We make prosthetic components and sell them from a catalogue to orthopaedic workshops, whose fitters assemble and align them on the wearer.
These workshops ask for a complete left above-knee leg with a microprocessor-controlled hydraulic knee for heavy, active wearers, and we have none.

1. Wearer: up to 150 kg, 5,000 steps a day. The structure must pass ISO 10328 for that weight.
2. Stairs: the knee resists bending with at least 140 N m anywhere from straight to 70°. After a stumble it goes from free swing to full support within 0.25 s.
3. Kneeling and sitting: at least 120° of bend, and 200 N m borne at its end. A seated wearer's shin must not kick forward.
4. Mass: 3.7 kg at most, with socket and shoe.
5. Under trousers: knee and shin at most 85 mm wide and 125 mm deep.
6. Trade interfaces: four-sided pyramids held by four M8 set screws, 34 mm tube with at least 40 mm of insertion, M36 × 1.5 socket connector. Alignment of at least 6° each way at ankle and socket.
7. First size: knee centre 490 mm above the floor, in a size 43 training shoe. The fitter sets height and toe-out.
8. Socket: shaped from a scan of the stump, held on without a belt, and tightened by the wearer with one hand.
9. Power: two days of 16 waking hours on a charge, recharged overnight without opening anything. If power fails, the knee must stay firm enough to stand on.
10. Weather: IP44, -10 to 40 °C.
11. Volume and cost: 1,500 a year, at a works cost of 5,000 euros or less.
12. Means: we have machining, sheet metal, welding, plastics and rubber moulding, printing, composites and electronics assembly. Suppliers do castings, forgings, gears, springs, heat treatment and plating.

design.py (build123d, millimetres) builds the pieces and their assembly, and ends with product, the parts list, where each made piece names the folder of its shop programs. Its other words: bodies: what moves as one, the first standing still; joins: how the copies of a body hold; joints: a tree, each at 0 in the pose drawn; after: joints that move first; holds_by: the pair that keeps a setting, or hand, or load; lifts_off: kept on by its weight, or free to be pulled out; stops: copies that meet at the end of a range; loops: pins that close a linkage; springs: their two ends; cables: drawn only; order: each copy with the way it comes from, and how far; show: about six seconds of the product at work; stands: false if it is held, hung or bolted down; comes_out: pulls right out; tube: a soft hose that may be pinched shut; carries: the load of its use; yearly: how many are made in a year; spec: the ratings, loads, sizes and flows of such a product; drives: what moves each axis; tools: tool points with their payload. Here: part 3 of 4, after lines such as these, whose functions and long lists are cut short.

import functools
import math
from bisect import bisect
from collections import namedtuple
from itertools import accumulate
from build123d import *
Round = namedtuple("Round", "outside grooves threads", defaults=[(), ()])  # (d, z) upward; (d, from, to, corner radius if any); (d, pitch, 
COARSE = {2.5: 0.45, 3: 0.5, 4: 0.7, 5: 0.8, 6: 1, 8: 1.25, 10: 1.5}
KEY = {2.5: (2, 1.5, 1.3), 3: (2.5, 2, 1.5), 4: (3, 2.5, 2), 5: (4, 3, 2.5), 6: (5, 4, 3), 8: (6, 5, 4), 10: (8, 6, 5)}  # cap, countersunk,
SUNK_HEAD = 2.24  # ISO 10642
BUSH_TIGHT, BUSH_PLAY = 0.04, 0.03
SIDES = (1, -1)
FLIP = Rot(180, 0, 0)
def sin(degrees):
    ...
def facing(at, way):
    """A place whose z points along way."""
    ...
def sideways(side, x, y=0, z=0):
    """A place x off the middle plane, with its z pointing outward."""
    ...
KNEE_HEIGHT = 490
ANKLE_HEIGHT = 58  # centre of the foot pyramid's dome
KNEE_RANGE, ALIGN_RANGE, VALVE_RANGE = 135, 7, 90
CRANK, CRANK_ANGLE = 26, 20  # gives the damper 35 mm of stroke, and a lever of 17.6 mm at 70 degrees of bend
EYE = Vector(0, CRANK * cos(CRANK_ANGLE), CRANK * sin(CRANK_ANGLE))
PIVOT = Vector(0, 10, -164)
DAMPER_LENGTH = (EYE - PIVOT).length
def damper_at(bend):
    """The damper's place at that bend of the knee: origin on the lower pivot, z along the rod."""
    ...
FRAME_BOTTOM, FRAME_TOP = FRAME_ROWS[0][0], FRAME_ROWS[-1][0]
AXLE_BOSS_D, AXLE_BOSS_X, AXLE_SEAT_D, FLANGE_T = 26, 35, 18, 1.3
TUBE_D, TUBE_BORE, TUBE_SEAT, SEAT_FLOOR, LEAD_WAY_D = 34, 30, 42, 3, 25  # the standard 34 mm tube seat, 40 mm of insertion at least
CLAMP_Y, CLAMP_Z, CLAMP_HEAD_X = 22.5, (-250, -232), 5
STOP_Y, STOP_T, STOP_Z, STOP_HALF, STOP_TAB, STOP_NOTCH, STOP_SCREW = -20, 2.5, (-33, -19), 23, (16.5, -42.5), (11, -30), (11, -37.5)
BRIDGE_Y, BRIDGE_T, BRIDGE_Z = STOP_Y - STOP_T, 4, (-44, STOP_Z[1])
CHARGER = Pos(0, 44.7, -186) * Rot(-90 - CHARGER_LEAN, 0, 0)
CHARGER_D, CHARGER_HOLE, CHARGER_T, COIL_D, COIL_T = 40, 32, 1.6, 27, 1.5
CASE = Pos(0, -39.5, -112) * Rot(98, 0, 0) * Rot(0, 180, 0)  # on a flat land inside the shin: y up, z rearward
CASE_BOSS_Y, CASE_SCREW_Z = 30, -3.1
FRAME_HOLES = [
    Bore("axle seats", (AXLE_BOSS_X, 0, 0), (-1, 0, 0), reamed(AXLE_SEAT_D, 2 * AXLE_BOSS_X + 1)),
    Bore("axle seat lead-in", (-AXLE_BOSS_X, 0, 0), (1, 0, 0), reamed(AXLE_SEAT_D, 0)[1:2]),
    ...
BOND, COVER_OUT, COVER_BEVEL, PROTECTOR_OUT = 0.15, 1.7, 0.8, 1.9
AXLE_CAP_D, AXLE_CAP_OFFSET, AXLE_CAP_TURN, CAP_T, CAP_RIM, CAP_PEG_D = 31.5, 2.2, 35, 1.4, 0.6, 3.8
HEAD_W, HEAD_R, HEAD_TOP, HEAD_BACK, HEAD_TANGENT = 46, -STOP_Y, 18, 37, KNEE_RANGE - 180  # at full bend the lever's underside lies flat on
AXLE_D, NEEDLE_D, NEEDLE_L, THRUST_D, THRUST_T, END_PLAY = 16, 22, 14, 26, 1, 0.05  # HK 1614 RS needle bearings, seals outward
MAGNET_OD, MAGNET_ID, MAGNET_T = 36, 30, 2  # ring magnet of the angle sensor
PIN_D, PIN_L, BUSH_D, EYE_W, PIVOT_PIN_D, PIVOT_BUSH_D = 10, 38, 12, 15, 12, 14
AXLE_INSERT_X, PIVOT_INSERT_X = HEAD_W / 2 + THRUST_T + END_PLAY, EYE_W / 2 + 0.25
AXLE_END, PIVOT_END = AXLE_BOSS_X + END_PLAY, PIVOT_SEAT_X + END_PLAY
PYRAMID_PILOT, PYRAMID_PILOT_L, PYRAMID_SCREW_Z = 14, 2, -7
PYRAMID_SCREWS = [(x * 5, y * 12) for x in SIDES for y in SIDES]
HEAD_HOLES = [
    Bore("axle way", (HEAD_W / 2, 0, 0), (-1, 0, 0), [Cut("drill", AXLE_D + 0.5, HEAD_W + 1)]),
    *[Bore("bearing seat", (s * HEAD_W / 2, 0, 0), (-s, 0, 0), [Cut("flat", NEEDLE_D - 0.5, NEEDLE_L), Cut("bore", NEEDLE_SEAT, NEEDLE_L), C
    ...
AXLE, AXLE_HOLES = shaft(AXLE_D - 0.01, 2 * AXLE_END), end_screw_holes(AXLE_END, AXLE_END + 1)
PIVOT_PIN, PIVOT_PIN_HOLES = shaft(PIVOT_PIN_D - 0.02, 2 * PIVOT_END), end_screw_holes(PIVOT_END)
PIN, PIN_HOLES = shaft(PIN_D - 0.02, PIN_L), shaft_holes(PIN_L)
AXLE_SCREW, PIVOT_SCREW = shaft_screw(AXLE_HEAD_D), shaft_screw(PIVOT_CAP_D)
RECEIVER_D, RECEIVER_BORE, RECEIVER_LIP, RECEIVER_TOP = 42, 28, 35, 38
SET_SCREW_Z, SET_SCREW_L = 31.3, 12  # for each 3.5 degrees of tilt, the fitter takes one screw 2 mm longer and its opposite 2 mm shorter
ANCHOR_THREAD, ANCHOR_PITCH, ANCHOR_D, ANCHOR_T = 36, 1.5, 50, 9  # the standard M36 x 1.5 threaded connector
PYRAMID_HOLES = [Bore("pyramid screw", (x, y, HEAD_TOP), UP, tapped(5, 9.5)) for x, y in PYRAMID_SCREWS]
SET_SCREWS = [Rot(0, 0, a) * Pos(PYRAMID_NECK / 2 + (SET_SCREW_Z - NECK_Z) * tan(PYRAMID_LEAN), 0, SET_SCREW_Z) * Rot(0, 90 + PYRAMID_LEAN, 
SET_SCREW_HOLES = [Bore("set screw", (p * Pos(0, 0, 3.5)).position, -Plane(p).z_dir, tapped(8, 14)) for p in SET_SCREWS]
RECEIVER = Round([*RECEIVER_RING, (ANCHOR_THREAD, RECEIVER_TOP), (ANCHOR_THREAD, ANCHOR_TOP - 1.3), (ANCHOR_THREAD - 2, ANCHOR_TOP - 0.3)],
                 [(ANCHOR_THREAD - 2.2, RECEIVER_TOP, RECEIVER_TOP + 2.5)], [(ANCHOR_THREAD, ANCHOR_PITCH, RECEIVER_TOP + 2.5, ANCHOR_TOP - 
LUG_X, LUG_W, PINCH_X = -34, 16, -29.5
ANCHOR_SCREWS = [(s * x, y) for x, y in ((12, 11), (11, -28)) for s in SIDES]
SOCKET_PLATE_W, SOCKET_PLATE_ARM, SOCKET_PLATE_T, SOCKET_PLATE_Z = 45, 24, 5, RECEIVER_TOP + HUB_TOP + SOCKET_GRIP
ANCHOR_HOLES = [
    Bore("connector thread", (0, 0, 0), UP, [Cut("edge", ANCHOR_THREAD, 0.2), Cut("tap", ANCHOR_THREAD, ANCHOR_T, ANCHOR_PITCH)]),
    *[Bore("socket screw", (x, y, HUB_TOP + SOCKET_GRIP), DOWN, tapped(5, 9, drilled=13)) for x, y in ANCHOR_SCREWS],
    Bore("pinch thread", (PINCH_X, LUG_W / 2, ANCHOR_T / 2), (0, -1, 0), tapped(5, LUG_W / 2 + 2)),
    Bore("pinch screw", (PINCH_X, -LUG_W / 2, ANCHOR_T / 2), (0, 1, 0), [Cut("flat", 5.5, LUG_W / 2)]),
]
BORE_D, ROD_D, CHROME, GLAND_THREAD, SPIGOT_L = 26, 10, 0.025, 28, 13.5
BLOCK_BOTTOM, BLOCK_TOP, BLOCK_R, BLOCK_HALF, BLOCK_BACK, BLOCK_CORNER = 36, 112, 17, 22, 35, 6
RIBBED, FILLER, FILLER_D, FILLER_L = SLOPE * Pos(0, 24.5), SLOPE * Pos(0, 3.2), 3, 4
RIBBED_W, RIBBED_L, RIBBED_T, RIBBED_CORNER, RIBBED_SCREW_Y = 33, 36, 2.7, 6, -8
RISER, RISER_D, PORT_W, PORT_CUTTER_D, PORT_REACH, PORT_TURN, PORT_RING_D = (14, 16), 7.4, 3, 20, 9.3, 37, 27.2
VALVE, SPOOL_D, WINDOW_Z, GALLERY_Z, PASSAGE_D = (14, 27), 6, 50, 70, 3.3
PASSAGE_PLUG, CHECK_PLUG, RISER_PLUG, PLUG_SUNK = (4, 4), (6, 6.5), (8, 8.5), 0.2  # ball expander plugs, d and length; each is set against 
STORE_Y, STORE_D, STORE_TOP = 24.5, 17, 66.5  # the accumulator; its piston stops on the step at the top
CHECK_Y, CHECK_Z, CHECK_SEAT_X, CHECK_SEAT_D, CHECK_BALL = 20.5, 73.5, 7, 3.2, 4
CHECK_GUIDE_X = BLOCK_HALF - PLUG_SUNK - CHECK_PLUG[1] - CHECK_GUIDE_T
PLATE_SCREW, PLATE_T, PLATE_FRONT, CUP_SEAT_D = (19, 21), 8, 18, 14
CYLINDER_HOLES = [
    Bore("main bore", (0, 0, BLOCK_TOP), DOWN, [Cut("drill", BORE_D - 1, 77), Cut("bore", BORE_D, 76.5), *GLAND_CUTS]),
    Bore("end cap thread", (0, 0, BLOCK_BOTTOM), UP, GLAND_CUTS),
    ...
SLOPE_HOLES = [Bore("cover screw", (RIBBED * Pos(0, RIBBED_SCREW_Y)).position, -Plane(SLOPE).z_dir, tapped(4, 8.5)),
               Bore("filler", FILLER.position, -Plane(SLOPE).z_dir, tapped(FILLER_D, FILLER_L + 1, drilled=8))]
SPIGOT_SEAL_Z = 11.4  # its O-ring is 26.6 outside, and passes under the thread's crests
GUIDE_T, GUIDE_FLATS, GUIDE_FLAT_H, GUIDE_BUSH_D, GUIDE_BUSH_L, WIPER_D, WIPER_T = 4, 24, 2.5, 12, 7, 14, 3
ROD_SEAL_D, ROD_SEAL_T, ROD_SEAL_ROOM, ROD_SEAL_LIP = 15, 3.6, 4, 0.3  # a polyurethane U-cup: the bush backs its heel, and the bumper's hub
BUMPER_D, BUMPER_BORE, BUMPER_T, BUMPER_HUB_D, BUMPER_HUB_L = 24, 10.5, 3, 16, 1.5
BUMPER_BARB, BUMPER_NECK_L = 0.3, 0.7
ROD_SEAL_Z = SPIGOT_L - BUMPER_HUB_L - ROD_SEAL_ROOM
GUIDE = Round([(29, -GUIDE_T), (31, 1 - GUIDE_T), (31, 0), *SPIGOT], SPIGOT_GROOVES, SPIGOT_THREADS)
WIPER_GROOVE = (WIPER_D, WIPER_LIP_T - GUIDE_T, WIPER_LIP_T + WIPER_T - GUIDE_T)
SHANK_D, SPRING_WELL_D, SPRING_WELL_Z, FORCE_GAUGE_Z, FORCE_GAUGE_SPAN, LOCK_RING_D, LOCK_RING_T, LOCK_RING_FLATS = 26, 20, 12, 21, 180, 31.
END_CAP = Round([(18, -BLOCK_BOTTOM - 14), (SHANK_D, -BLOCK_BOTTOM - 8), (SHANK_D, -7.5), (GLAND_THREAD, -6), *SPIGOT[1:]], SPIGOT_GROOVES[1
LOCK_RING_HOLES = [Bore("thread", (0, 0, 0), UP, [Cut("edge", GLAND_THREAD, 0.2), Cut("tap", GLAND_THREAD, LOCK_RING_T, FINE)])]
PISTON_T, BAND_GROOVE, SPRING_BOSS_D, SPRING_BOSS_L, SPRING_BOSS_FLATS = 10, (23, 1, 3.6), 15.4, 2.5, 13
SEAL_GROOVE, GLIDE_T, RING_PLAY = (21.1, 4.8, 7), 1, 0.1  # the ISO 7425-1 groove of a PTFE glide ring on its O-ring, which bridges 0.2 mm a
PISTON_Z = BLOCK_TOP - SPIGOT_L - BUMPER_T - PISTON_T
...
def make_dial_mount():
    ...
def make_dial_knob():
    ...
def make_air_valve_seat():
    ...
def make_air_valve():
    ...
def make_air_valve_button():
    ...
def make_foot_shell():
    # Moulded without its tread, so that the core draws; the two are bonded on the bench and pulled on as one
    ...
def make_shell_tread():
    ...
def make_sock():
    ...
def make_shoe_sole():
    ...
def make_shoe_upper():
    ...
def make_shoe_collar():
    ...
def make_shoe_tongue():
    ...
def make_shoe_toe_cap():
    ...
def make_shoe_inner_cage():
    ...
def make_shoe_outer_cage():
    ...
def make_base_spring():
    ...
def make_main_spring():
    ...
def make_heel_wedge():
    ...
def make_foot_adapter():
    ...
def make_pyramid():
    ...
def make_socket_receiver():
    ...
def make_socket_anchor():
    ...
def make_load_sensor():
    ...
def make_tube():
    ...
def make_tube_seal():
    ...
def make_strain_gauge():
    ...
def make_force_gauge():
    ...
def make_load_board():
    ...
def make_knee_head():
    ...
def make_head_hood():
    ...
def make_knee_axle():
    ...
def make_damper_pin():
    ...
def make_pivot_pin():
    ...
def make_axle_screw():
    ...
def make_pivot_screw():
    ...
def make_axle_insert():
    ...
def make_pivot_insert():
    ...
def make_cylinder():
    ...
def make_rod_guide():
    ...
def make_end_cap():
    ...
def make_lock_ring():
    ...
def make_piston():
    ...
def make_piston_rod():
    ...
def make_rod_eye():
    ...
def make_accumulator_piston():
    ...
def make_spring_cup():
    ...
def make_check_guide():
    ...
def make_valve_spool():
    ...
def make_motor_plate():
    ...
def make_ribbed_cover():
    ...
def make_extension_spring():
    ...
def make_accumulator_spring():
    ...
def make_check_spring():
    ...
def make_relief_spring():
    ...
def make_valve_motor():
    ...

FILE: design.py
def make_motor_shaft():
    with BuildPart() as output:
        peg(Pos(), 3, -4, MOTOR_SHAFT_L)
        with Locations(*[(0, s * ((SLOT_W - TANG_PLAY) / 2 + 1), MOTOR_SHAFT_L) for s in SIDES]):
            Box(4, 2, 2 * SPOOL_SLOT, mode=Mode.SUBTRACT)
    return output.part


def make_thermistor():
    with BuildPart() as probe:
        extrude(rounded_box(16, 9, 3), 3, taper=10)
    return probe.part


# ---- Electronics
def make_battery_wall():
    with BuildPart() as wall:
        extrude(Plane.XZ.offset(-BAY_Y) * outline(*BAY_SIDE, *[(-x, *rest) for x, *rest in BAY_SIDE[::-1]]), BAY_T)
        add(knee_room(BOND), mode=Mode.INTERSECT)
        with BuildSketch(Plane.XZ.offset(-BAY_Y)):  # the ear that carries the angle board
            with Locations((EAR_X + EAR_T / 2, sum(EAR_Z) / 2)):
                Rectangle(EAR_T, EAR_Z[1] - EAR_Z[0])
        extrude(amount=BAY_Y - EAR_END, taper=EAR_DRAFT)
        for edge, end, height in zip(BAY_Z, CELL_Z, LEDGE_H):  # a ledge at each end of the pack
            with BuildSketch(Plane.XZ.offset(BAY_T - BAY_Y)):
                with Locations((0, (edge + end) / 2)):
                    Rectangle(LEDGE_W, abs(edge - end))
            extrude(amount=height, taper=EAR_DRAFT)
        for s in SIDES:
            peg(facing((s * SADDLE_BOSS_X, BAY_Y, SADDLE_Z), (0, -1, 0)), BOARD_HOLE, 0, BAY_T, mode=Mode.SUBTRACT)
    return wall.part


def make_battery():
    with BuildPart() as pack:
        with BuildSketch(Plane((0, CELL_Y, CELL_Z[0]))):
            SlotOverall(CELL_W, CELL_T)
        extrude(amount=CELL_Z[1] - CELL_Z[0])
    return pack.part


def make_battery_saddle():
    with BuildPart() as saddle:
        with BuildSketch(Plane.XZ):
            SlotOverall(CELL_W + 2 * SADDLE_T, CELL_T + 2 * SADDLE_T)
            Rectangle(2 * CELL_W, 2 * SADDLE_T)
            SlotOverall(CELL_W, CELL_T, mode=Mode.SUBTRACT)
        extrude(amount=SADDLE_W, both=True)
        extrude(rounded_box(2 * (SADDLE_BOSS_X + SADDLE_EAR), SADDLE_W, 2), CELL_T, taper=1.5, mode=Mode.INTERSECT)
        for s in SIDES:
            peg(Pos(s * SADDLE_BOSS_X, 0), POST_D + 0.4, 0, SADDLE_GAP - CELL_T / 2, draft=1)
            peg(Pos(s * SADDLE_BOSS_X, 0), PILOT_D, SADDLE_GAP - CELL_T / 2, 0, draft=0.6, mode=Mode.SUBTRACT)
    return saddle.part


def case_outline(less=0):
    return rounded_box(CASE_W - 2 * less, CASE_L - 2 * less, CASE_R - less)


def make_electronics_case():
    with BuildPart() as case:
        extrude(Pos(0, 0, CASE_RIM) * case_outline(), CASE_FLOOR - CASE_RIM, taper=CASE_DRAFT)
        extrude(Pos(0, 0, CASE_RIM) * case_outline(CASE_WALL), CASE_FLOOR + CASE_WALL - CASE_RIM, taper=CASE_DRAFT, mode=Mode.SUBTRACT)
        for s in SIDES:
            peg(Pos(0, s * CASE_BOSS_Y), 8, CASE_FLOOR, 0, draft=1)
            peg(Pos(0, s * CASE_BOSS_Y), 4, 0, CASE_FLOOR, draft=0.6, mode=Mode.SUBTRACT)
        for x, y in POSTS:
            peg(Pos(x, y), POST_D + 0.2, CASE_FLOOR + 1, MAIN_BOARD_Z, draft=1)
            peg(Pos(x, y), POST_D, CASE_FLOOR, CASE_FLOOR - 0.8, draft=30)
            peg(Pos(x, y), PILOT_D, MAIN_BOARD_Z, CASE_FLOOR + 0.2, draft=0.6, mode=Mode.SUBTRACT)
        for x, end, width in LEADS.values():
            half = width / 2 + 0.1
            notch = outline((x - half, LEAD_Z - half), (x + half, LEAD_Z - half), (x + half + 0.2, CASE_RIM), (x - half - 0.2, CASE_RIM))
            extrude(Plane.XZ.offset(-end * CASE_L / 2) * notch, 2 * CASE_WALL, both=True, mode=Mode.SUBTRACT)
    return case.part


def make_case_gasket():
    with BuildPart() as gasket:
        extrude(case_outline() - case_outline(GASKET_W), GASKET_T)
    return gasket.part


def make_case_lid():
    with BuildPart() as lid:
        extrude(Pos(0, 0, -LID_RIM) * case_outline(), LID_RIM + LID_T, taper=CASE_DRAFT)
        extrude(Pos(0, 0, -LID_RIM) * case_outline(CASE_WALL), LID_RIM, taper=CASE_DRAFT, mode=Mode.SUBTRACT)
        for x, y in POSTS:
            peg(Pos(x, y), POST_D + 0.6, 0, MAIN_BOARD_Z + MAIN_BOARD[2] - LID_Z, draft=1)
            peg(Pos(x, y), BOARD_HOLE, LID_T, -10, mode=Mode.SUBTRACT)
            peg(Pos(x, y), POST_D + 0.2, LID_T, LID_SEAT, draft=5, mode=Mode.SUBTRACT)
        with Locations(BEEPER_AT), PolarLocations(2.2, 6):  # sound holes
            Hole(0.5)
    return lid.part


def make_sound_vent():
    with BuildPart() as vent:
        peg(Pos(), VENT_D, 0, VENT_T)
    return vent.part


def make_main_board():
    with BuildPart() as board:
        extrude(rounded_box(*MAIN_BOARD[:2], BOARD_CORNER), MAIN_BOARD[2])
        with Locations(*POSTS):
            Hole(BOARD_HOLE / 2)
    return board.part


def make_angle_board():
    with BuildPart() as board:
        extrude(rounded_box(*ANGLE_BOARD[:2], BOARD_CORNER), ANGLE_BOARD[2])
    return board.part


# ---- Standard parts
@functools.cache
def sleeve(outer, inner, length):
    with BuildPart() as part:
        ring(outer, inner, 0, length)
    return part.part


@functools.cache
def o_ring(bore, cord):
    with BuildPart() as seal:
        Torus((bore + cord) / 2, cord / 2)
    return seal.part


@functools.cache
def ball(d):
    with BuildPart() as part:
        Sphere(d / 2)
    return part.part


@functools.cache
def dowel(d, length):
    with BuildPart() as pin:
        spin([(0.85 * d, 0), (d, 0.15 * d), (d, length - 0.15 * d), (0.85 * d, length)])
    return pin.part


def socket_screw(profile, key, depth):
    with BuildPart() as screw:
        spin(profile)
        with BuildSketch(Plane.XY.offset(profile[-1][1])):
            RegularPolygon(key / 2, 6, major_radius=False)
        extrude(amount=-depth, mode=Mode.SUBTRACT)
    return screw.part


def screw_tip(d, length):
    return [(d - 2 * min(0.12 * d, 0.6), -length), (d, min(0.12 * d, 0.6) - length)]


@functools.cache
def cap_screw(d, length):
    head = {2.5: 4.5, 5: 8.5, 8: 13}[d]
    return socket_screw([*screw_tip(d, length), (d, 0), (head, 0), (head, 0.9 * d), (head - 0.2 * d, d)], KEY[d][0], 0.55 * d)


@functools.cache
def sunk_screw(d, length):
    return socket_screw([*screw_tip(d, length), (d, d * (1 - SUNK_HEAD) / 2), (d * SUNK_HEAD, 0)], KEY[d][1], 0.44 * d)


@functools.cache
def set_screw(d, length):
    return socket_screw([*screw_tip(d, length), (d, 0)], KEY[d][2], 0.39 * length)


@functools.cache
def tapping_screw(length):
    with BuildPart() as screw:
        spin([(0.4, -length), (2.2, 1.8 - length), (2.2, 0), (4.2, 0), (4.2, 1), (2.8, 1.8)])
        for turn in (0, 90):
            with Locations((0, 0, 1.8)):
                Box(2.2, 0.5, 2, rotation=(0, 0, turn), mode=Mode.SUBTRACT)
    return screw.part


@functools.cache
def button_screw(d, length):
    return socket_screw([*screw_tip(d, length), (d, 0), (1.9 * d, 0), (1.9 * d, 0.1 * d), (0.9 * d, 0.55 * d, 1.1 * d)], KEY[d][1], 0.33 * d)

@functools.cache
def expander_plug(d, length):
    """A sleeve with the ball that spreads it."""
    with BuildPart() as plug:
        spin([(d - 0.2, -length), (d + BUSH_TIGHT, 0.3 - length), (d + BUSH_TIGHT, 0)])
        peg(Pos(), 0.8 * d, 0, -0.3 * d, mode=Mode.SUBTRACT)
        with Locations((0, 0, -0.45 * d)):
            Sphere(0.4 * d)
    return plug.part


@functools.cache
def make_binding_post():
    with BuildPart() as post:
        spin([(2 * BINDING_D - 2, -1), (2 * BINDING_D, -0.4), (2 * BINDING_D, 0), (BINDING_D + BUSH_TIGHT, 0), (BINDING_D + BUSH_TIGHT, BINDING_L)])
        peg(Pos(), 4, 0, BINDING_L, mode=Mode.SUBTRACT)
    return post.part


def bush(seat, shaft_d, length):
    return sleeve(seat + BUSH_TIGHT, shaft_d + BUSH_PLAY, length)


def make_lead_grommet():
    under = -SEAT_FLOOR - GROMMET_COLLAR_L
    with BuildPart() as grommet:
        spin([(LEAD_WAY_D - 2, under - 3), (GROMMET_COLLAR_D, under), (GROMMET_COLLAR_D, -SEAT_FLOOR), (LEAD_WAY_D, -SEAT_FLOOR), (LEAD_WAY_D, 0), (LEAD_WAY_D + 6, 0), (LEAD_WAY_D + 4, 2)])
        spin([(LEAD_WAY_D - 5, -10), (LEAD_WAY_D - 5, 0), (LEAD_D, 0), (LEAD_D, 3)], Mode.SUBTRACT)
    return grommet.part


@functools.cache
def make_case_insert():
    with BuildPart() as nut:
        ring(4, 3, -4, 0)
    return nut.part


def make_relief_screw():
    with BuildPart() as screw:
        add(set_screw(4, RELIEF_PLUG_L))
        Hole(0.6)
    return screw.part


def make_guide_ring():
    with BuildPart() as band:
        ring(BORE_D - 0.06, BAND_GROOVE[0], 0, BAND_GROOVE[2] - BAND_GROOVE[1] - RING_PLAY)
        Box(BORE_D, 1, 10, align=(Align.MIN, Align.CENTER, Align.CENTER), mode=Mode.SUBTRACT)
    return band.part


def make_glide_ring():
    return sleeve(BORE_D, BORE_D - 2 * GLIDE_T, SEAL_GROOVE[2] - SEAL_GROOVE[1] - RING_PLAY)


def make_rod_seal():
    inner, outer, lip = ROD_D / 2, ROD_SEAL_D / 2, ROD_SEAL_LIP
    with BuildPart() as seal:
        revolve(Plane.XZ * outline((inner + 0.05, 0), (outer - 0.05, 0), (outer + lip, ROD_SEAL_T), (outer - 2 * lip, ROD_SEAL_T), ((inner + outer) / 2, ROD_SEAL_T / 3, lip),
                                   (inner + 2 * lip, ROD_SEAL_T), (inner - lip, ROD_SEAL_T)), Axis.Z)
    return seal.part


def make_extension_bumper():
    with BuildPart() as bumper:
        spin([(BUMPER_D, 0), (BUMPER_D - 0.2, BUMPER_T), (BUMPER_HUB_D, BUMPER_T), (BUMPER_HUB_D, BUMPER_T + BUMPER_NECK_L),
              (BUMPER_HUB_D + 2 * BUMPER_BARB, BUMPER_T + BUMPER_NECK_L), (BUMPER_HUB_D - 0.3, BUMPER_T + BUMPER_HUB_L)])
        Hole(BUMPER_BORE / 2)
    return bumper.part


def make_sensor_plug():
    with BuildPart() as plug:
        spin([(3, -PLUG_L), (PLUG_BODY_D, 6 - PLUG_L), (PLUG_BODY_D, 0), (PLUG_BODY_D - 2, 0), (PLUG_BODY_D - 2, 5)])
        Box(PLUG_BODY_D / 2 - 0.4, 1, 5, align=(Align.MIN, Align.CENTER, Align.MIN))  # the key
    return plug.part


def make_sensor_socket():
    with BuildPart() as socket:
        spin([(PLUG_BODY_D, 0), (PLUG_BODY_D, PLUG_L - 6), (3, PLUG_L)])
        add(make_sensor_plug(), mode=Mode.SUBTRACT)
    return socket.part


def lead_plug(coding):
    """It lies on z = 0, with its keyed nose toward +y."""
    with BuildPart() as plug:
        Box(LINK_W, LINK_PLUG_L, LINK_T, align=(Align.CENTER, Align.MAX, Align.MIN))
        extrude(Plane.XZ * outline((1 - LINK_W / 2, 1), (LINK_W / 2 - 1, 1), (LINK_W / 2 - 2, LINK_T - 1), (2 - LINK_W / 2, LINK_T - 1)), -LINK_NOSE_L)
        with Locations((CODE_PITCH * (ord(coding) - ord("C")), LINK_NOSE_L / 2, 1)):
            Box(CODE_W, LINK_NOSE_L, 2 * CODE_W, mode=Mode.SUBTRACT)
    return plug.part


def lead_socket(coding):
    with BuildPart() as socket:
        Box(LINK_W, LINK_SOCKET_L, LINK_T, align=(Align.CENTER, Align.MIN, Align.MIN))
        add(lead_plug(coding), mode=Mode.SUBTRACT)
    return socket.part


def make_backup_capacitor():
    with BuildPart() as capacitor:
        extrude(rounded_box(*BACKUP[:2], 1), BACKUP[2])
    return capacitor.part


def make_vibration_motor():
    with BuildPart() as coin:
        peg(Pos(), BUZZER_D, 0, BUZZER_T)
    return coin.part


# ---- Places
KNEE, ANKLE = Pos(0, 0, KNEE_HEIGHT), Pos(0, 0, ANKLE_HEIGHT)
DAMPER, THIGH, BOX = KNEE * damper_at(0), KNEE * SOCKET, KNEE * CASE
GLANDS = [DAMPER * Pos(0, 0, BLOCK_TOP) * FLIP * Rot(0, 0, 90), DAMPER * Pos(0, 0, BLOCK_BOTTOM)]
SPOOLS = [DAMPER * Pos(-s * VALVE[0], VALVE[1], BLOCK_BOTTOM) for s in SIDES]  # flexion, extension
STORE, PISTON_AT = DAMPER * Pos(0, STORE_Y), DAMPER * Pos(0, 0, PISTON_Z)
THERMISTOR_AT = DAMPER * sideways(1, BLOCK_HALF, 16, 78)
VIBRATOR_AT, CAPACITOR_AT = (BOX * Pos(*spot, CASE_FLOOR + CASE_WALL) for spot in (BUZZER_AT, BACKUP_AT))
SADDLE_AT, STOP_AT = (KNEE * Pos(0, y, z) * Rot(90, 0, 0) for y, z in ((CELL_Y, SADDLE_Z), (STOP_Y, 0)))
LINKS = {**{name: KNEE * Plane((s * 23, BRIDGE_Y, -48), (-1, 0, 0), (0, 1, 0)).location for name, s in (("battery", -1), ("angle", 1))},
         **{name: DAMPER * Plane((s * BLOCK_HALF, 17.5, 50), (0, -s, 0), (s, 0, 0)).location for name, s in (("flexion", -1), ("extension", 1))},
         "coil": KNEE * CHARGER * FLIP * Pos(0, 0, COIL_T) * Rot(0, 0, 90)}
GAUGE_TURNS = (0, 90, 180, 270)
ALIGNERS = [centre * place for centre in (ANKLE, KNEE) for place in SET_SCREWS]

if __name__ == "__main__":
    pyramid, spool, motor, motor_shaft = make_pyramid(), make_valve_spool(), make_valve_motor(), make_motor_shaft()
    axle_insert, pivot_insert, axle_cap, pivot_cap = make_axle_insert(), make_pivot_insert(), make_axle_cap(), make_pivot_cap()
    gauge, check_spring, check_guide, axle_screw, pivot_screw = make_strain_gauge(), make_check_spring(), make_check_guide(), make_axle_screw(), make_pivot_screw()
    liners = lace_tubes()
    assembly = Compound(children=[
        Pos(0, 0, SHELL_FLOOR) * make_base_spring(),  # Base spring-1
        Pos(0, 0, MAIN_Z) * make_main_spring(),  # Main spring-1
        Pos(0, sum(WEDGE_Y) / 2, SHELL_FLOOR + BASE_T) * make_heel_wedge(),  # Heel wedge-1
        Pos(0, 0, ADAPTER_Z) * make_foot_adapter(),  # Foot adapter-1
        *[Pos(s * ADAPTER_BOLT[0], ADAPTER_BOLT[1], MAIN_Z) * FLIP * cap_screw(8, 16) for s in SIDES],  # Adapter bolt
        *[Pos(s * TOE_BOLT[0], TOE_BOLT[1], SHELL_FLOOR) * FLIP * button_screw(4, 5) for s in SIDES],  # Toe bolt
        *[centre * pyramid for centre in (ANKLE, KNEE)],  # Pyramid
        *[Pos(x, y, ADAPTER_Z + ADAPTER_HEADS) * FLIP * cap_screw(5, 12) for x, y in PYRAMID_SCREWS],  # Foot pyramid screw
        *[KNEE * Pos(x, y, PYRAMID_SCREW_Z) * FLIP * cap_screw(5, 30) for x, y in PYRAMID_SCREWS],  # Knee pyramid screw
        *[place * set_screw(8, SET_SCREW_L) for place in ALIGNERS],  # Alignment screw
        Pos() * make_foot_shell(),  # Foot shell-1
        Pos() * make_shell_tread(),  # Shell tread-1
        Pos() * make_sock(),  # Sock-1
        Pos() * make_shoe_sole(),  # Shoe sole-1
        Pos() * make_shoe_upper(),  # Shoe upper-1
        Pos() * make_shoe_collar(),  # Shoe collar-1
        Pos() * make_shoe_tongue(),  # Shoe tongue-1
        Pos() * make_shoe_toe_cap(),  # Shoe toe cap-1
        Pos() * make_shoe_inner_cage(),  # Shoe inner cage-1
        Pos() * make_shoe_outer_cage(),  # Shoe outer cage-1
        ANKLE * make_load_sensor(),  # Load sensor-1
        *[ANKLE * Pos(0, 0, sum(WAIST_Z) / 2) * Rot(0, 0, turn - GAUGE_SPAN / 2) * gauge for turn in GAUGE_TURNS],  # Strain gauge
        ANKLE * Pos(0, 0, LOAD_BOARD_Z) * make_load_board(),  # Load board-1
        ANKLE * Pos(0, 0, SEAL_RING_Z) * make_tube_seal(),  # Tube seal-1
        Pos(0, 0, TUBE_Z) * make_tube(),  # Tube-1
        Pos(0, 0, PLUG_Z) * make_sensor_plug(),  # Sensor plug-1
        Pos(0, 0, PLUG_Z) * make_sensor_socket(),  # Sensor socket-1
        KNEE * make_frame(),  # Frame-1
        *[KNEE * sideways(1, CLAMP_HEAD_X, CLAMP_Y, z) * cap_screw(5, 16) for z in CLAMP_Z],  # Clamp screw
        KNEE * Pos(0, 0, FRAME_BOTTOM + TUBE_SEAT + SEAT_FLOOR) * make_lead_grommet(),  # Lead grommet-1
        STOP_AT * make_flexion_stop(),  # Flexion stop-1
        *[STOP_AT * Pos(s * STOP_SCREW[0], STOP_SCREW[1]) * FLIP * sunk_screw(3, 6) for s in SIDES],  # Stop screw
        KNEE * make_shin_cover(),  # Shin cover-1
        KNEE * make_knee_protector(),  # Knee protector-1
        *[KNEE * sideways(s, AXLE_BOSS_X) * FLIP * axle_insert for s in SIDES],  # Axle insert
        *[KNEE * sideways(s, AXLE_END) * axle_screw for s in SIDES],  # Axle screw
        *[KNEE * Rot(-AXLE_CAP_TURN, 0, 0) * sideways(s, AXLE_END + FLANGE_T) * Rot(0, 0, 90 - 90 * s) * axle_cap for s in SIDES],  # Axle cap
        KNEE * sideways(1, 0) * make_knee_axle(),  # Knee axle-1
        *[KNEE * sideways(s, HEAD_W / 2 + END_PLAY) * sleeve(THRUST_D, AXLE_D + 0.1, THRUST_T) for s in SIDES],  # Thrust washer
        KNEE * Pos(EYE) * sideways(1, 0) * make_damper_pin(),  # Damper pin-1
        KNEE * Pos(PIVOT) * sideways(1, 0) * make_pivot_pin(),  # Pivot pin-1
        *[KNEE * Pos(PIVOT) * sideways(s, PIVOT_INSERT_X) * pivot_insert for s in SIDES],  # Pivot insert
        *[KNEE * Pos(PIVOT) * sideways(s, PIVOT_END) * pivot_screw for s in SIDES],  # Pivot screw
        *[KNEE * Pos(PIVOT) * sideways(s, PIVOT_END + FLANGE_T) * pivot_cap for s in SIDES],  # Pivot cap
        KNEE * CHARGER * make_charging_cover(),  # Charging cover-1
        KNEE * CHARGER * FLIP * sleeve(COIL_D, 8, COIL_T),  # Charging coil-1
        BOX * make_electronics_case(),  # Electronics case-1
        *[BOX * Pos(0, s * CASE_BOSS_Y) * FLIP * make_case_insert() for s in SIDES],  # Case insert
        *[BOX * Pos(0, s * CASE_BOSS_Y, CASE_SCREW_Z) * FLIP * sunk_screw(3, 8) for s in SIDES],  # Case screw
        BOX * Pos(0, 0, MAIN_BOARD_Z) * make_main_board(),  # Main board-1
        BOX * Pos(0, 0, CASE_RIM) * make_case_gasket(),  # Case gasket-1
        BOX * Pos(0, 0, LID_Z) * make_case_lid(),  # Case lid-1
        BOX * Pos(*BEEPER_AT, LID_Z + LID_T) * make_sound_vent(),  # Sound vent-1
        *[BOX * Pos(x, y, LID_Z + LID_SEAT) * tapping_screw(13) for x, y in POSTS],  # Lid screw
        KNEE * make_battery_wall(),  # Battery wall-1
        KNEE * make_battery(),  # Battery-1
        SADDLE_AT * make_battery_saddle(),  # Battery saddle-1
        *[KNEE * facing((s * SADDLE_BOSS_X, BAY_Y, SADDLE_Z), (0, 1, 0)) * tapping_screw(6.5) for s in SIDES],  # Battery screw
        VIBRATOR_AT * make_vibration_motor(),  # Vibration motor-1
        CAPACITOR_AT * make_backup_capacitor(),  # Backup capacitor-1
        LINKS["battery"] * lead_socket("A"),  # Lead socket A-1
        LINKS["angle"] * lead_socket("B"),  # Lead socket B-1
        LINKS["flexion"] * lead_socket("C"),  # Lead socket C-1
        LINKS["extension"] * lead_socket("D"),  # Lead socket D-1
        LINKS["coil"] * lead_socket("E"),  # Lead socket E-1
        LINKS["battery"] * lead_plug("A"),  # Lead plug A-1
        LINKS["angle"] * lead_plug("B"),  # Lead plug B-1
        LINKS["flexion"] * lead_plug("C"),  # Lead plug C-1
        LINKS["extension"] * lead_plug("D"),  # Lead plug D-1
        LINKS["coil"] * lead_plug("E"),  # Lead plug E-1
        KNEE * ANGLE_BOARD_AT * make_angle_board(),  # Angle board-1
        KNEE * make_knee_head(),  # Knee head-1
        KNEE * make_head_hood(),  # Head hood-1
        *[KNEE * sideways(s, HEAD_W / 2 - NEEDLE_L) * sleeve(NEEDLE_D, AXLE_D + 0.02, NEEDLE_L) for s in SIDES],  # Needle bearing
        KNEE * sideways(1, HEAD_W / 2 - MAGNET_T) * sleeve(MAGNET_OD, MAGNET_ID, MAGNET_T),  # Angle magnet-1
        *[KNEE * Pos(EYE) * sideways(s, HEAD_W / 2) * sunk_screw(6, 12) for s in SIDES],  # End screw
        DAMPER * make_cylinder(),  # Cylinder-1
        GLANDS[0] * make_rod_guide(),  # Rod guide-1
        GLANDS[1] * make_end_cap(),  # End cap-1
        GLANDS[1] * Pos(0, 0, -LOCK_RING_T) * make_lock_ring(),  # Lock ring-1
        DAMPER * Pos(0, 0, FORCE_GAUGE_Z) * Rot(0, 0, -90 - FORCE_GAUGE_SPAN / 2) * make_force_gauge(),  # Force gauge-1
        DAMPER * Pos(0, 0, SPRING_WELL_Z) * make_extension_spring(),  # Extension spring-1
        *[gland * Pos(0, 0, SPIGOT_SEAL_Z) * o_ring(23.5, 1.5) for gland in GLANDS],  # Gland seal
        GLANDS[0] * Pos(0, 0, ROD_SEAL_Z - GUIDE_BUSH_L) * bush(GUIDE_BUSH_D, ROD_D, GUIDE_BUSH_L),  # Guide bush-1
        GLANDS[0] * Pos(0, 0, ROD_SEAL_Z) * make_rod_seal(),  # Rod seal-1
        GLANDS[0] * Pos(0, 0, WIPER_GROOVE[1]) * sleeve(WIPER_D + 0.1, ROD_D - 0.4, WIPER_T),  # Rod wiper-1
        DAMPER * sideways(1, -EYE_W / 2) * bush(PIVOT_BUSH_D, PIVOT_PIN_D, EYE_W),  # Pivot bush-1
        DAMPER * sideways(1, -EYE_W / 2, 0, DAMPER_LENGTH) * bush(BUSH_D, PIN_D, EYE_W),  # Eye bush-1
        PISTON_AT * make_piston(),  # Piston-1
        PISTON_AT * Pos(0, 0, sum(SEAL_GROOVE[1:]) / 2) * o_ring(21, 1.8),  # Piston seal-1
        PISTON_AT * Pos(0, 0, SEAL_GROOVE[1] + RING_PLAY / 2) * make_glide_ring(),  # Glide ring-1
        PISTON_AT * Pos(0, 0, BAND_GROOVE[1] + RING_PLAY / 2) * make_guide_ring(),  # Guide ring-1
        PISTON_AT * Pos(RELIEF_X, 0, RELIEF_BALL_Z) * ball(RELIEF_BALL),  # Relief ball-1
        PISTON_AT * Pos(RELIEF_X, 0, RELIEF_SPRING_Z) * make_relief_spring(),  # Relief spring-1
        PISTON_AT * Pos(RELIEF_X, 0, PISTON_T) * make_relief_screw(),  # Relief screw-1
        PISTON_AT * Pos(0, 0, PISTON_T) * make_piston_rod(),  # Piston rod-1
        PISTON_AT * Pos(0, 0, PISTON_T) * make_extension_bumper(),  # Extension bumper-1
        DAMPER * Pos(0, 0, DAMPER_LENGTH) * make_rod_eye(),  # Rod eye-1
        STORE * Pos(0, 0, STORE_PISTON_Z) * make_accumulator_piston(),  # Accumulator piston-1
        STORE * Pos(0, 0, STORE_PISTON_Z + STORE_SEAL_Z) * o_ring(14.5, 1.5),  # Accumulator seal-1
        STORE * Pos(0, 0, CUP_Z + CUP_FLOOR) * make_accumulator_spring(),  # Accumulator spring-1
        STORE * Pos(0, 0, CUP_Z) * make_spring_cup(),  # Spring cup-1
        *[DAMPER * sideways(s, CHECK_BALL_X, CHECK_Y, CHECK_Z) * ball(CHECK_BALL) for s in SIDES],  # Check ball
        *[DAMPER * sideways(s, CHECK_SPRING_X, CHECK_Y, CHECK_Z) * check_spring for s in SIDES],  # Check spring
        *[DAMPER * sideways(s, CHECK_GUIDE_X, CHECK_Y, CHECK_Z) * check_guide for s in SIDES],  # Check guide
        *[DAMPER * sideways(s, BLOCK_HALF - PLUG_SUNK, CHECK_Y, CHECK_Z) * expander_plug(*CHECK_PLUG) for s in SIDES],  # Check plug
        *[DAMPER * Pos(s * RISER[0], RISER[1], BLOCK_BOTTOM + PLUG_SUNK) * FLIP * expander_plug(*RISER_PLUG) for s in SIDES],  # Riser plug
        *[DAMPER * sideways(s, BLOCK_HALF - PLUG_SUNK, VALVE[1], GALLERY_Z) * expander_plug(*PASSAGE_PLUG) for s in SIDES],  # Passage plug
        *[DAMPER * facing((s * VALVE[0], BLOCK_BACK - PLUG_SUNK, WINDOW_Z), (0, 1, 0)) * expander_plug(*PASSAGE_PLUG) for s in SIDES],  # Passage plug
        DAMPER * FILLER * button_screw(FILLER_D, FILLER_L),  # Filler plug-1
        *[place * spool for place in SPOOLS],  # Valve spool
        *[place * Pos(0, 0, SPOOL_SEAL_Z) * o_ring(4.5, 1) for place in SPOOLS],  # Spool seal
        DAMPER * Pos(0, 0, BLOCK_BOTTOM - PLATE_T) * make_motor_plate(),  # Motor plate-1
        *[place * facing((0, BLOCK_BACK - VALVE[1], HOME_PIN_Z - PLATE_T), (0, -1, 0)) * dowel(HOME_PIN_D, HOME_PIN_L) for place in SPOOLS],  # Stop pin
        *[DAMPER * Pos(s * PLATE_SCREW[0], PLATE_SCREW[1], BLOCK_BOTTOM - PLATE_T) * FLIP * cap_screw(2.5, 12) for s in SIDES],  # Plate screw
        *[place * Pos(0, 0, -PLATE_T) * motor for place in SPOOLS],  # Valve motor
        *[place * Pos(0, 0, -PLATE_T) * motor_shaft for place in SPOOLS],  # Motor shaft
        DAMPER * RIBBED * make_ribbed_cover(),  # Ribbed cover-1
        DAMPER * RIBBED * Pos(0, RIBBED_SCREW_Y, RIBBED_T - 0.1) * sunk_screw(4, 10),  # Cover screw-1
        THERMISTOR_AT * make_thermistor(),  # Thermistor-1
        KNEE * make_socket_receiver(),  # Socket receiver-1
        KNEE * Pos(0, 0, RECEIVER_TOP) * make_socket_anchor(),  # Socket anchor-1
        KNEE * facing((PINCH_X, -LUG_W / 2, RECEIVER_TOP + ANCHOR_T / 2), (0, -1, 0)) * cap_screw(5, 16),  # Clamp screw-3
        KNEE * Pos(0, 0, SOCKET_PLATE_Z) * make_socket_plate(),  # Socket plate-1
        *[KNEE * Pos(x, y, SOCKET_PLATE_Z + SOCKET_PLATE_T) * sunk_screw(5, 12) for x, y in ANCHOR_SCREWS],  # Anchor screw
        THIGH * make_outer_socket(),  # Outer socket-1
        THIGH * make_inner_socket(),  # Inner socket-1
        *[THIGH * place * Pos(0, 0, -SOCKET_WALL - LINER_GAP - LINER_T - 0.4) * make_binding_post() for place in BINDINGS],  # Binding post
        *[THIGH * place * button_screw(4, 6) for place in BINDINGS],  # Binding screw
        THIGH * make_panel(),  # Panel-1
        THIGH * make_panel_pad(),  # Panel pad-1
        THIGH * liners[0],  # Lace tube A-1
        THIGH * liners[1],  # Lace tube B-1
        THIGH * liners[2],  # Lace tube C-1
        THIGH * liners[3],  # Lace tube D-1
        THIGH * liners[4],  # Lace tube E-1
        THIGH * make_lace(),  # Lace-1
        THIGH * DIAL * make_dial_mount(),  # Dial mount-1
        THIGH * DIAL * make_dial_knob(),  # Dial knob-1
        THIGH * AIR_VALVE * make_air_valve_seat(),  # Air valve seat-1
        THIGH * AIR_VALVE * Pos(0, 0, -AIR_VALVE_NECK_L) * sleeve(AIR_SLEEVE_D, AIR_VALVE_NECK, AIR_SLEEVE_L),  # Air valve sleeve-1
        THIGH * AIR_VALVE * make_air_valve(),  # Air valve-1
        THIGH * AIR_VALVE * make_air_valve_button(),  # Air valve button-1
    ])


# ---- The product
def at(place, x=0, y=0, z=0):
    return [round(v, 3) for v in (place * Pos(x, y, z)).position]


def way(place, sign=1):
    return [round(sign * v, 6) for v in Plane(place).z_dir]


def made(material, finish, *names, **more):
    return {name: {"folder": name.lower().replace(" ", "_"), "material": material, "finish": finish, **more} for name in names}


def bought(what, finish, material, grams, **more):
    return {"bought": what, "finish": finish, "material": material, "grams": grams, **more}

def threads(holes=(), sizes=Round([])):
    inside = [{"male": False, "d": c.d, "pitch": c.pitch, "from": list(h.at), "to": list(Vector(h.at) + Vector(h.along) * c.depth)} for h in holes for c in h.cuts if c.tool == "tap"]
    return inside + [{"male": True, "d": d, "pitch": pitch, "from": [0, 0, z0], "to": [0, 0, z1]} for d, pitch, z0, z1 in sizes.threads]


def copies(name, last, first=1):
    return [f"{name}-{k}" for k in range(first, last + 1)]


def ones(*names):
    return [f"{name}-1" for name in names]


def pairs(*names):
    return [copy for name in names for copy in copies(name, 2)]


def link(name):
    """A connector's socket and plug."""
    return [f"Lead {half} {CODINGS[name]}-1" for half in ("socket", "plug")]


def joined(how, host, names):
    return [[name, f"{host}-1", how] for name in names]


def put(names, side=None, travel=30, **more):
    return {"put": names if isinstance(names, list) else [names], **({"from": list(side), "travel": travel} if side else {}), **more}


def each_side(name):
    return [put(f"{name}-{k}", (s, 0, 0), 40) for k, s in enumerate(SIDES, 1)]


def cord(d, finish, *stops):
    """A cable through (body, point) stops."""
    points = [Vector(p) for _, p in stops]
    ways = [(points[min(k + 1, len(points) - 1)] - points[max(k - 1, 0)]).normalized() for k in range(len(points))]
    return {"d": d, "finish": finish, "through": [[body, list(p), [round(v, 3) for v in w]] for (body, p), w in zip(stops, ways)]}


def from_board(name):
    """The way from a lead's pads on the main board out through the case's notch."""
    x, end, _ = LEADS[name]
    return [("shin", at(BOX, x, end * y, z)) for y, z in ((PADS_Y, LEAD_Z - 0.4), (CASE_L / 2 - 1, LEAD_Z), (CASE_L / 2 + 1, LEAD_Z))]


def to_link(name, body, half):
    """The way into the back of a connector's plug (-1) or socket (1)."""
    return [(body, at(LINKS[name], 0, half * ((LINK_SOCKET_L if half > 0 else LINK_PLUG_L) + out), LINK_T / 2)) for out in (2, -0.5)]


def wires(colours, *stops):
    """Single wires side by side."""
    spots = [Vector(WIRE_D / 2, 0), Vector(-WIRE_D / 2, 0), Vector(0, WIRE_D * sin(60))]
    return [cord(WIRE_D, f"{colour} plastic", *[(body, spot + Vector(p)) for body, p in stops]) for colour, spot in zip(colours.split(), spots)]


def slack(z, turns):
    """Spare lead, coiled downward in the tube from z."""
    return [("tube", at(Rot(0, 0, turn), SLACK_R, 0, z - SLACK_PITCH * turn / 360)) for turn in range(0, round(360 * turns) + 1, 60)]


def damper(x, y, z):
    return "cylinder", at(DAMPER, x, y, z)


def shin(x, y, z):
    return "shin", at(KNEE, x, y, z)


ALLOY, STAINLESS, HARD = "aluminium 7075-T6", "stainless steel 303", "stainless steel 420"
TOUGH = "alloy steel 42CrMo4"
ADAPTER_HRC = 34
SHOE, SUCTION, REEL, COUPLING = "training shoe, size 43", "one-way suction valve for sockets", "lace dial with ratchet and reel", "keyed in-line connector, 4 poles"
LINK = "sealed keyed flat connector, 10 ways, 2 A"
GEAR_MOTOR = "gear motor 10 mm, 3.6 V 1.5 W, 0.7 A stalled, planetary gearbox 81:1, with encoder"
SHOE_PARTS = ones("Shoe sole", "Shoe upper", "Shoe collar", "Shoe tongue", "Shoe toe cap", "Shoe inner cage", "Shoe outer cage")
SOCKET_TUBES, PANEL_TUBES = ([f"Lace tube {length}-1" for length in lengths] for lengths in ("ABE", "CD"))
ROD_WAY, ROD_BACK, REAR, FRONT = way(DAMPER), way(DAMPER, -1), way(DAMPER * Rot(-90, 0, 0)), (0, -1, 0)
STROKE = DAMPER_LENGTH - PIVOT.length + CRANK
WEARER_KG, OIL_BAR = 150, 170
GAUGE_WAY = [(0, 10.9, 53.5), (18, GAUGE_PAD_R, 57.5), (45, GAUGE_PAD_R, 61.5), (45, GAUGE_PAD_R, LOAD_BOARD_Z)]  # twist, radius, z
TILTS = dict.fromkeys(("tilt", "lean", "turn"), [-ALIGN_RANGE, ALIGN_RANGE])  # tightening the set screws takes the turn out again
BACKED_OFF, UNSCREWED = 1620, 4320  # with sock and shoe on, the two side screws at the ankle only back off


def aligned(screws, tilt):
    tilts = {f"{end} alignment.{way}": sign * tilt for end, sign in (("foot", 1), ("socket", -1)) for way in ("tilt", "lean")}
    return {**{f"set screw {k}": screws for k in range(1, 9)}, **tilts, "toe-out": 3 * tilt}


def bent(angle, flexion, extension):
    rod_in = DAMPER_LENGTH - (EYE.rotate(Axis.X, -angle) - PIVOT).length
    return {**aligned(0, 0), "knee": angle, "flexion valve": flexion, "extension valve": extension, "accumulator": round(-rod_in * (ROD_D / STORE_D) ** 2, 2)}


product = {
    "name": "Above-knee prosthetic leg with a microprocessor-controlled hydraulic knee",
    "yearly": 1500,
    "pieces": {
        **made("stainless spring steel 301", "stainless steel", "Base spring"),
        **made(TOUGH, "black paint", "Main spring", threads=threads(MAIN_HOLES)),
        **made("rubber NR", "#b03a2e rubber", "Heel wedge"),  # 70 Shore A
        **made(ALLOY, "aluminium", "Foot adapter", threads=threads(ADAPTER_HOLES)),
        **made("foam", "#d9b69b plastic", "Foot shell"),  # polyurethane
        **made("TPU", "#d9b69b plastic", "Shell tread"),  # solid, 80 Shore A
        **made(HARD, "stainless steel", "Pyramid", threads=threads(PYRAMID_HOLES)),
        **made(HARD, "stainless steel", "Load sensor", threads=threads(SET_SCREW_HOLES)),
        **made("rubber EPDM", "black rubber", "Tube seal"),
        **made("acetal (POM)", "black plastic", "Flexion stop"),
        **made(ALLOY, "aluminium", "Tube"),
        **made("aluminium A356", "#3f4041 paint", "Frame", threads=threads(FRAME_HOLES)),  # the foundry delivers it in the T6 temper
        **made("PC-ABS", "#776d6a plastic", "Shin cover"),
        **made("PC-ABS", "#8f8a86 plastic", "Pivot cap"),
        **made("TPU", "#1f2224 plastic", "Knee protector"),
        **made("PC-ABS", "#333537 plastic", "Axle cap", "Charging cover", "Head hood"),
        **made("PC-ABS V0", "black plastic", "Electronics case", "Case lid", "Battery wall", "Battery saddle"),
        **made("foam", "grey rubber", "Case gasket"),  # soft, with closed cells
        **made("FR4", "green plastic", "Main board", "Angle board", "Load board"),
        **made(STAINLESS, "stainless steel", "Axle insert", "Pivot insert"),
        **made("bearing steel 100Cr6", "blackened steel", "Knee axle", threads=threads(AXLE_HOLES)),
        **made(HARD, "stainless steel", "Damper pin", threads=threads(PIN_HOLES)),
        **made(HARD, "stainless steel", "Pivot pin", threads=threads(PIVOT_PIN_HOLES)),
        **made(STAINLESS, "stainless steel", "Axle screw", "Pivot screw", threads=threads(sizes=AXLE_SCREW)),
        **made(HARD, "stainless steel", "Valve spool"),
        **made(ALLOY, "aluminium", "Knee head", threads=threads(HEAD_HOLES)),
        **made(ALLOY, "aluminium", "Cylinder", threads=threads([*CYLINDER_HOLES, *SLOPE_HOLES])),
        **made(ALLOY, "black anodised aluminium", "Rod guide", threads=threads(sizes=GUIDE)),
        **made(ALLOY, "aluminium", "End cap", threads=threads(sizes=END_CAP)),
        **made(ALLOY, "aluminium", "Lock ring", threads=threads(LOCK_RING_HOLES)),
        **made(TOUGH, "blackened steel", "Piston", threads=threads(PISTON_HOLES)),
        **made(TOUGH, "chrome", "Piston rod", threads=threads(sizes=ROD)),
        **made(TOUGH, "nickel", "Rod eye", threads=threads(EYE_HOLES)),
        **made("TPU", "black plastic", "Extension bumper"),  # 60 Shore D, oil-proof
        **made(ALLOY, "aluminium", "Accumulator piston", "Ribbed cover", "Socket plate", "Spring cup"),
        **made(ALLOY, "aluminium", "Motor plate", threads=threads(PLATE_HOLES)),
        **made("spring steel", "steel", "Extension spring", "Accumulator spring", "Check spring", "Relief spring"),
        **made(HARD, "stainless steel", "Socket receiver", threads=threads(SET_SCREW_HOLES, RECEIVER)),
        **made(HARD, "stainless steel", "Socket anchor", threads=threads(ANCHOR_HOLES)),
        **made("PA12", "#1b2a52 paint", "Outer socket", "Panel"),
        **made("LDPE", "white plastic", "Inner socket"),
        **made("PVC", "white plastic", "Panel pad"),  # plasticised
        **made(STAINLESS, "stainless steel", "Check guide"),
        "Adapter bolt": {"bought": "ISO4762 M8x16"},
        "Foot pyramid screw": {"bought": "ISO4762 M5x12"},
        "Knee pyramid screw": {"bought": "ISO4762 M5x30"},
        "Toe bolt": {"bought": "ISO7380 M4x5"},
        "Alignment screw": {"bought": "ISO4026 M8x12", "finish": "stainless steel"},
        "Clamp screw": {"bought": "ISO4762 M5x16", "finish": "stainless steel"},
        "End screw": {"bought": "ISO10642 M6x12"},
        "Case screw": {"bought": "ISO10642 M3x8"},
        "Stop screw": {"bought": "ISO10642 M3x6", "finish": "stainless steel"},
        "Case insert": {"bought": "INSERT M3x4"},
        "Lid screw": {"bought": "TAPPING 2.2x13"},
        "Battery screw": {"bought": "TAPPING 2.2x6.5"},
        "Plate screw": {"bought": "ISO4762 M2.5x12"},
        "Cover screw": {"bought": "ISO10642 M4x10"},
        "Anchor screw": {"bought": "ISO10642 M5x12"},
        "Binding screw": {"bought": "ISO7380 M4x6", "finish": "stainless steel"},
        "Binding post": bought("binding post M4, 5 x 6", "stainless steel", "steel", 1, threads=[{"male": False, "d": 4, "pitch": COARSE[4], "from": [0, 0, BINDING_L], "to": [0, 0, 0]}]),
        **{name: bought(f"ball expander plug {d} x {length}, 350 bar", "steel", "steel", grams)
           for name, (d, length), grams in (("Check plug", CHECK_PLUG, 1.2), ("Passage plug", PASSAGE_PLUG, 0.3), ("Riser plug", RISER_PLUG, 2.8))},
        "Filler plug": bought("sealing screw M3 x 4, with an NBR ring under its head", "stainless steel", "steel", 0.5,
                              threads=[{"male": True, "d": FILLER_D, "pitch": COARSE[FILLER_D], "from": [0, 0, 0], "to": [0, 0, -FILLER_L]}]),
        "Stop pin": {"bought": "ISO2338 2x5"},
        "Check ball": {"bought": "BALL 4"},
        "Relief ball": {"bought": "BALL 2.5"},
        "Gland seal": {"bought": "ORING 23.5x1.5", "material": "rubber NBR"},
        "Rod seal": bought("polyurethane U-cup rod seal 10 x 15 x 3.6, 400 bar", "#2f6fb0 rubber", "TPU", 0.4),
        "Piston seal": {"bought": "ORING 21x1.8", "material": "rubber NBR"},
        "Glide ring": bought("bronze-filled PTFE piston glide ring 26 x 24 x 2.1, 400 bar", "#8a6a3c plastic", "PTFE", 0.5, flexible=True),
        "Accumulator seal": {"bought": "ORING 14.5x1.5", "material": "rubber NBR"},
        "Spool seal": {"bought": "ORING 4.5x1", "material": "rubber NBR"},
        "Relief screw": bought("vented set screw M4 x 3", "steel", "steel", 0.2, threads=[{"male": True, "d": 4, "pitch": COARSE[4], "from": [0, 0, 0], "to": [0, 0, -RELIEF_PLUG_L]}]),
        "Rod wiper": bought("rod wiper 10 x 14 x 3", "black rubber", "rubber NBR", 0.3),
        "Guide ring": bought("split piston guide ring 26 x 23 x 2.5", "#8a6a3c plastic", "PTFE", 0.7, flexible=True),
        "Guide bush": bought("PTFE-lined plain bush 10 x 12 x 7", "bronze", "bronze", 2),
        "Eye bush": bought("PTFE-lined plain bush 10 x 12 x 15", "bronze", "bronze", 3.8),
        "Pivot bush": bought("PTFE-lined plain bush 12 x 14 x 15", "bronze", "bronze", 4.5),
        "Needle bearing": bought("sealed drawn cup needle bearing HK 1614 RS, 16 x 22 x 14", "steel", "steel", 13),
        "Thrust washer": bought("polymer thrust washer 16 x 26 x 1", "#d8c860 plastic", "acetal (POM)", 0.5),
        "Angle magnet": bought("diametral ring magnet 36 x 30 x 2", "nickel", "NdFeB", 4.7),
        "Valve motor": bought(GEAR_MOTOR, "steel", "steel", 13, threads=[{"male": True, "d": MOTOR_NOSE, "pitch": NOSE_PITCH, "from": [0, 0, 0], "to": [0, 0, NOSE_L]}]),
        "Motor shaft": bought(GEAR_MOTOR, "steel", "steel", 0.5),
        "Battery": bought("lithium-ion battery pack 3.6 V 3450 mAh, with protection circuit and thermistor", "#2f6fb0 plastic", "plastic", 52),
        "Charging coil": bought("Qi receiver coil 27 mm, 5 V 3 W, on ferrite with holding magnet", "copper", "copper", 5),
        "Vibration motor": bought("coin vibration motor 10 x 2.7, 3 V 0.2 W", "steel", "steel", 1),
        "Thermistor": bought("potted NTC temperature sensor 10k", "#ece6d2 plastic", "plastic", 0.6),
        "Strain gauge": bought("foil strain gauge sensor, half bridge, 1000 ohm", "#c98a2b plastic", "polyimide", 0.1),
        "Force gauge": bought("sealed foil strain gauge sensor, full bridge, 1000 ohm", "#c98a2b plastic", "polyimide", 0.2),
        "Backup capacitor": bought("flat supercapacitor 470 mF 5.5 V, 45 milliohm", "aluminium", "plastic", 1.5),
        **{f"Lead {half} {coding}": bought(f"{LINK}, coding {coding}", "#ece6d2 plastic", "PA6", 0.7) for coding in CODINGS.values() for half in ("socket", "plug")},
        "Lead grommet": bought("membrane grommet for a 25 mm hole", "black rubber", "rubber NBR", 3),
        "Sound vent": bought("self-adhesive waterproof acoustic membrane, 9 mm", "white fabric", "fabric", 0.1),
        "Sensor plug": bought(COUPLING, "black plastic", "PA6", 1),
        "Sensor socket": bought(COUPLING, "black plastic", "PA6", 1),
        "Dial mount": bought(REEL, "#6f7780 plastic", "PA6", 9),
        "Dial knob": bought(REEL, "black plastic", "PA6", 9),
        "Lace": bought("braided lace cord 1 mm", "grey fabric", "cord", 1, flexible=True),
        **{f"Lace tube {length}": bought(f"PTFE-lined nylon guide tube 2.8 x 1.6, length {length}", "white plastic", "PA6", grams, flexible=True) for length, grams in zip("ABCDE", (3, 0.8, 0.4, 0.4, 0.2))},
        "Air valve seat": bought(SUCTION, "#b9bcc6 plastic", "ABS", 4),
        "Air valve sleeve": bought(SUCTION, "white rubber", "silicone", 0.8),
        "Air valve": bought(SUCTION, "white plastic", "ABS", 9),
        "Air valve button": bought(SUCTION, "#8c6a52 plastic", "ABS", 1),
        "Sock": bought("low sock", "white fabric", "fabric", 15),
        "Shoe sole": bought(SHOE, "#e8e8ec plastic", "foam", 200),
        "Shoe upper": bought(SHOE, "#565b64 fabric", "fabric", 60),
        "Shoe collar": bought(SHOE, "#202226 fabric", "fabric", 8),
        "Shoe tongue": bought(SHOE, "#202226 fabric", "fabric", 12),
        "Shoe toe cap": bought(SHOE, "#2a2b2e rubber", "rubber", 12),
        "Shoe inner cage": bought(SHOE, "#625f59 rubber", "rubber", 4),
        "Shoe outer cage": bought(SHOE, "#625f59 rubber", "rubber", 4),
    },
    "bodies": {
        "foot": ones("Base spring", "Pyramid"),
        "tube": [*ones("Load sensor", "Load board", "Tube seal", "Tube", "Sensor plug", "Sensor socket"), *copies("Strain gauge", 4)],
        "shin": [*ones("Frame", "Shin cover", "Knee protector", "Knee axle", "Pivot pin", "Charging cover", "Charging coil", "Electronics case", "Main board", "Case gasket", "Case lid", "Sound vent",
                       "Battery wall", "Battery", "Battery saddle", "Vibration motor", "Backup capacitor", "Angle board", "Lead grommet", "Flexion stop"), *link("battery"), *link("angle"), *link("coil"),
                 *pairs("Clamp screw", "Axle insert", "Axle screw", "Axle cap", "Thrust washer", "Pivot insert", "Pivot screw", "Pivot cap", "Case insert", "Case screw", "Lid screw", "Battery screw", "Stop screw")],
        "head": [*ones("Knee head", "Head hood", "Angle magnet", "Damper pin"), "Pyramid-2", *copies("Knee pyramid screw", 4), *pairs("Needle bearing", "End screw")],
        "socket": [*ones("Socket receiver", "Socket anchor", "Socket plate", "Outer socket", "Inner socket", "Panel", "Panel pad", "Lace", "Dial mount", "Air valve seat", "Air valve sleeve", "Air valve", "Air valve button"),
                   "Clamp screw-3", *copies("Anchor screw", len(ANCHOR_SCREWS)), *pairs("Binding post", "Binding screw"), *SOCKET_TUBES, *PANEL_TUBES],
        "dial": ones("Dial knob"),
        "cylinder": [*ones("Cylinder", "Rod guide", "End cap", "Guide bush", "Rod seal", "Rod wiper", "Extension bumper", "Pivot bush", "Accumulator spring", "Spring cup", "Filler plug", "Motor plate",
                           "Ribbed cover", "Cover screw", "Thermistor", "Lock ring", "Force gauge", "Extension spring"), *link("flexion"), *link("extension"),
                     *pairs("Gland seal", "Check ball", "Check spring", "Check guide", "Check plug", "Riser plug", "Plate screw", "Valve motor", "Stop pin"), *copies("Passage plug", 4)],
        "rod": ones("Piston", "Piston seal", "Glide ring", "Guide ring", "Relief ball", "Relief spring", "Relief screw", "Piston rod", "Rod eye", "Eye bush"),
        "accumulator": ones("Accumulator piston", "Accumulator seal"),
        "flexion spool": ones("Valve spool", "Spool seal", "Motor shaft"),
        "extension spool": ["Valve spool-2", "Spool seal-2", "Motor shaft-2"],
        **{f"set screw {k}": [f"Alignment screw-{k}"] for k in range(1, 9)},
    },
    "joins": [
        # Thread locker
        ["Relief screw-1", "Piston-1", "glue"], *joined("glue", "Piston rod", ones("Piston", "Rod eye")), ["Lock ring-1", "End cap-1", "glue"],
        *joined("glue", "Cylinder", [*ones("Rod guide", "End cap", "Cover screw"), *pairs("Plate screw")]),
        *[[screw, f"Pyramid-{k}", "glue"] for k, end in ((1, "Foot"), (2, "Knee")) for screw in copies(f"{end} pyramid screw", 4)],
        *[join for host, screw in (("Foot adapter", "Adapter bolt"), ("Main spring", "Toe bolt"), ("Knee axle", "Axle screw"), ("Pivot pin", "Pivot screw"), ("Damper pin", "End screw"), ("Motor plate", "Valve motor"))
          for join in joined("glue", host, pairs(screw))],
        *joined("glue", "Socket anchor", copies("Anchor screw", len(ANCHOR_SCREWS))),
        # Bonded for good. The gauges and the load board are then potted
        ["Heel wedge-1", "Base spring-1", "glue"], ["Foot shell-1", "Shell tread-1", "glue"], ["Force gauge-1", "End cap-1", "glue"], ["Thermistor-1", "Cylinder-1", "glue"],
        ["Charging coil-1", "Charging cover-1", "glue"], ["Panel pad-1", "Panel-1", "glue"],
        *joined("glue", "Load sensor", [*ones("Tube", "Load board"), *copies("Strain gauge", 4)]),
        ["Battery wall-1", "Frame-1", "glue"],
        *joined("glue", "Knee head", ones("Head hood", "Angle magnet")), *joined("glue", "Motor plate", ["Spring cup-1", *pairs("Stop pin")]),
        *joined("glue", "Outer socket", [*ones("Socket anchor", "Dial mount", "Air valve seat"), *SOCKET_TUBES]), *joined("glue", "Panel", PANEL_TUBES),
        # On adhesive film, which peels off for service
        *joined("glue", "Frame", ones("Shin cover", "Charging cover")), *joined("glue", "Electronics case", ones("Vibration motor", "Backup capacitor")), ["Sound vent-1", "Case lid-1", "glue"],
        ["Angle board-1", "Battery wall-1", "glue"], *joined("glue", "Frame", [link("battery")[0], link("angle")[0]]),
        *joined("glue", "Cylinder", [link("flexion")[0], link("extension")[0]]), [link("coil")[0], "Charging coil-1", "glue"],
        *[[f"{end} cap-{k}", f"{end} screw-{k}", "glue"] for end in ("Axle", "Pivot") for k in (1, 2)],
        ["Knee protector-1", "Frame-1", "snap"], ["Shell tread-1", "Base spring-1", "snap"], ["Lead grommet-1", "Frame-1", "snap"],
        *joined("snap", "Rod guide", ones("Rod wiper", "Extension bumper")), ["Heel wedge-1", "Main spring-1", "snap"],
        *joined("press", "Electronics case", pairs("Case insert")),  # knurled and set hot
        *joined("press", "Knee head", pairs("Needle bearing")), ["Guide bush-1", "Rod guide-1", "press"],
        *joined("press", "Frame", pairs("Axle insert", "Pivot insert")), *joined("press", "Cylinder", [*pairs("Check plug", "Riser plug"), *copies("Passage plug", 4)]),
        ["Pivot bush-1", "End cap-1", "press"], ["Eye bush-1", "Rod eye-1", "press"], ["Air valve sleeve-1", "Inner socket-1", "press"],
        # The lace slides in the tubes of socket and panel; as the dial winds it in, the panel presses the inner socket in by up to 6 mm
        *[["Lace-1", piece, "linked"] for piece in ("Dial mount-1", *SOCKET_TUBES, "Panel-1")],
    ],
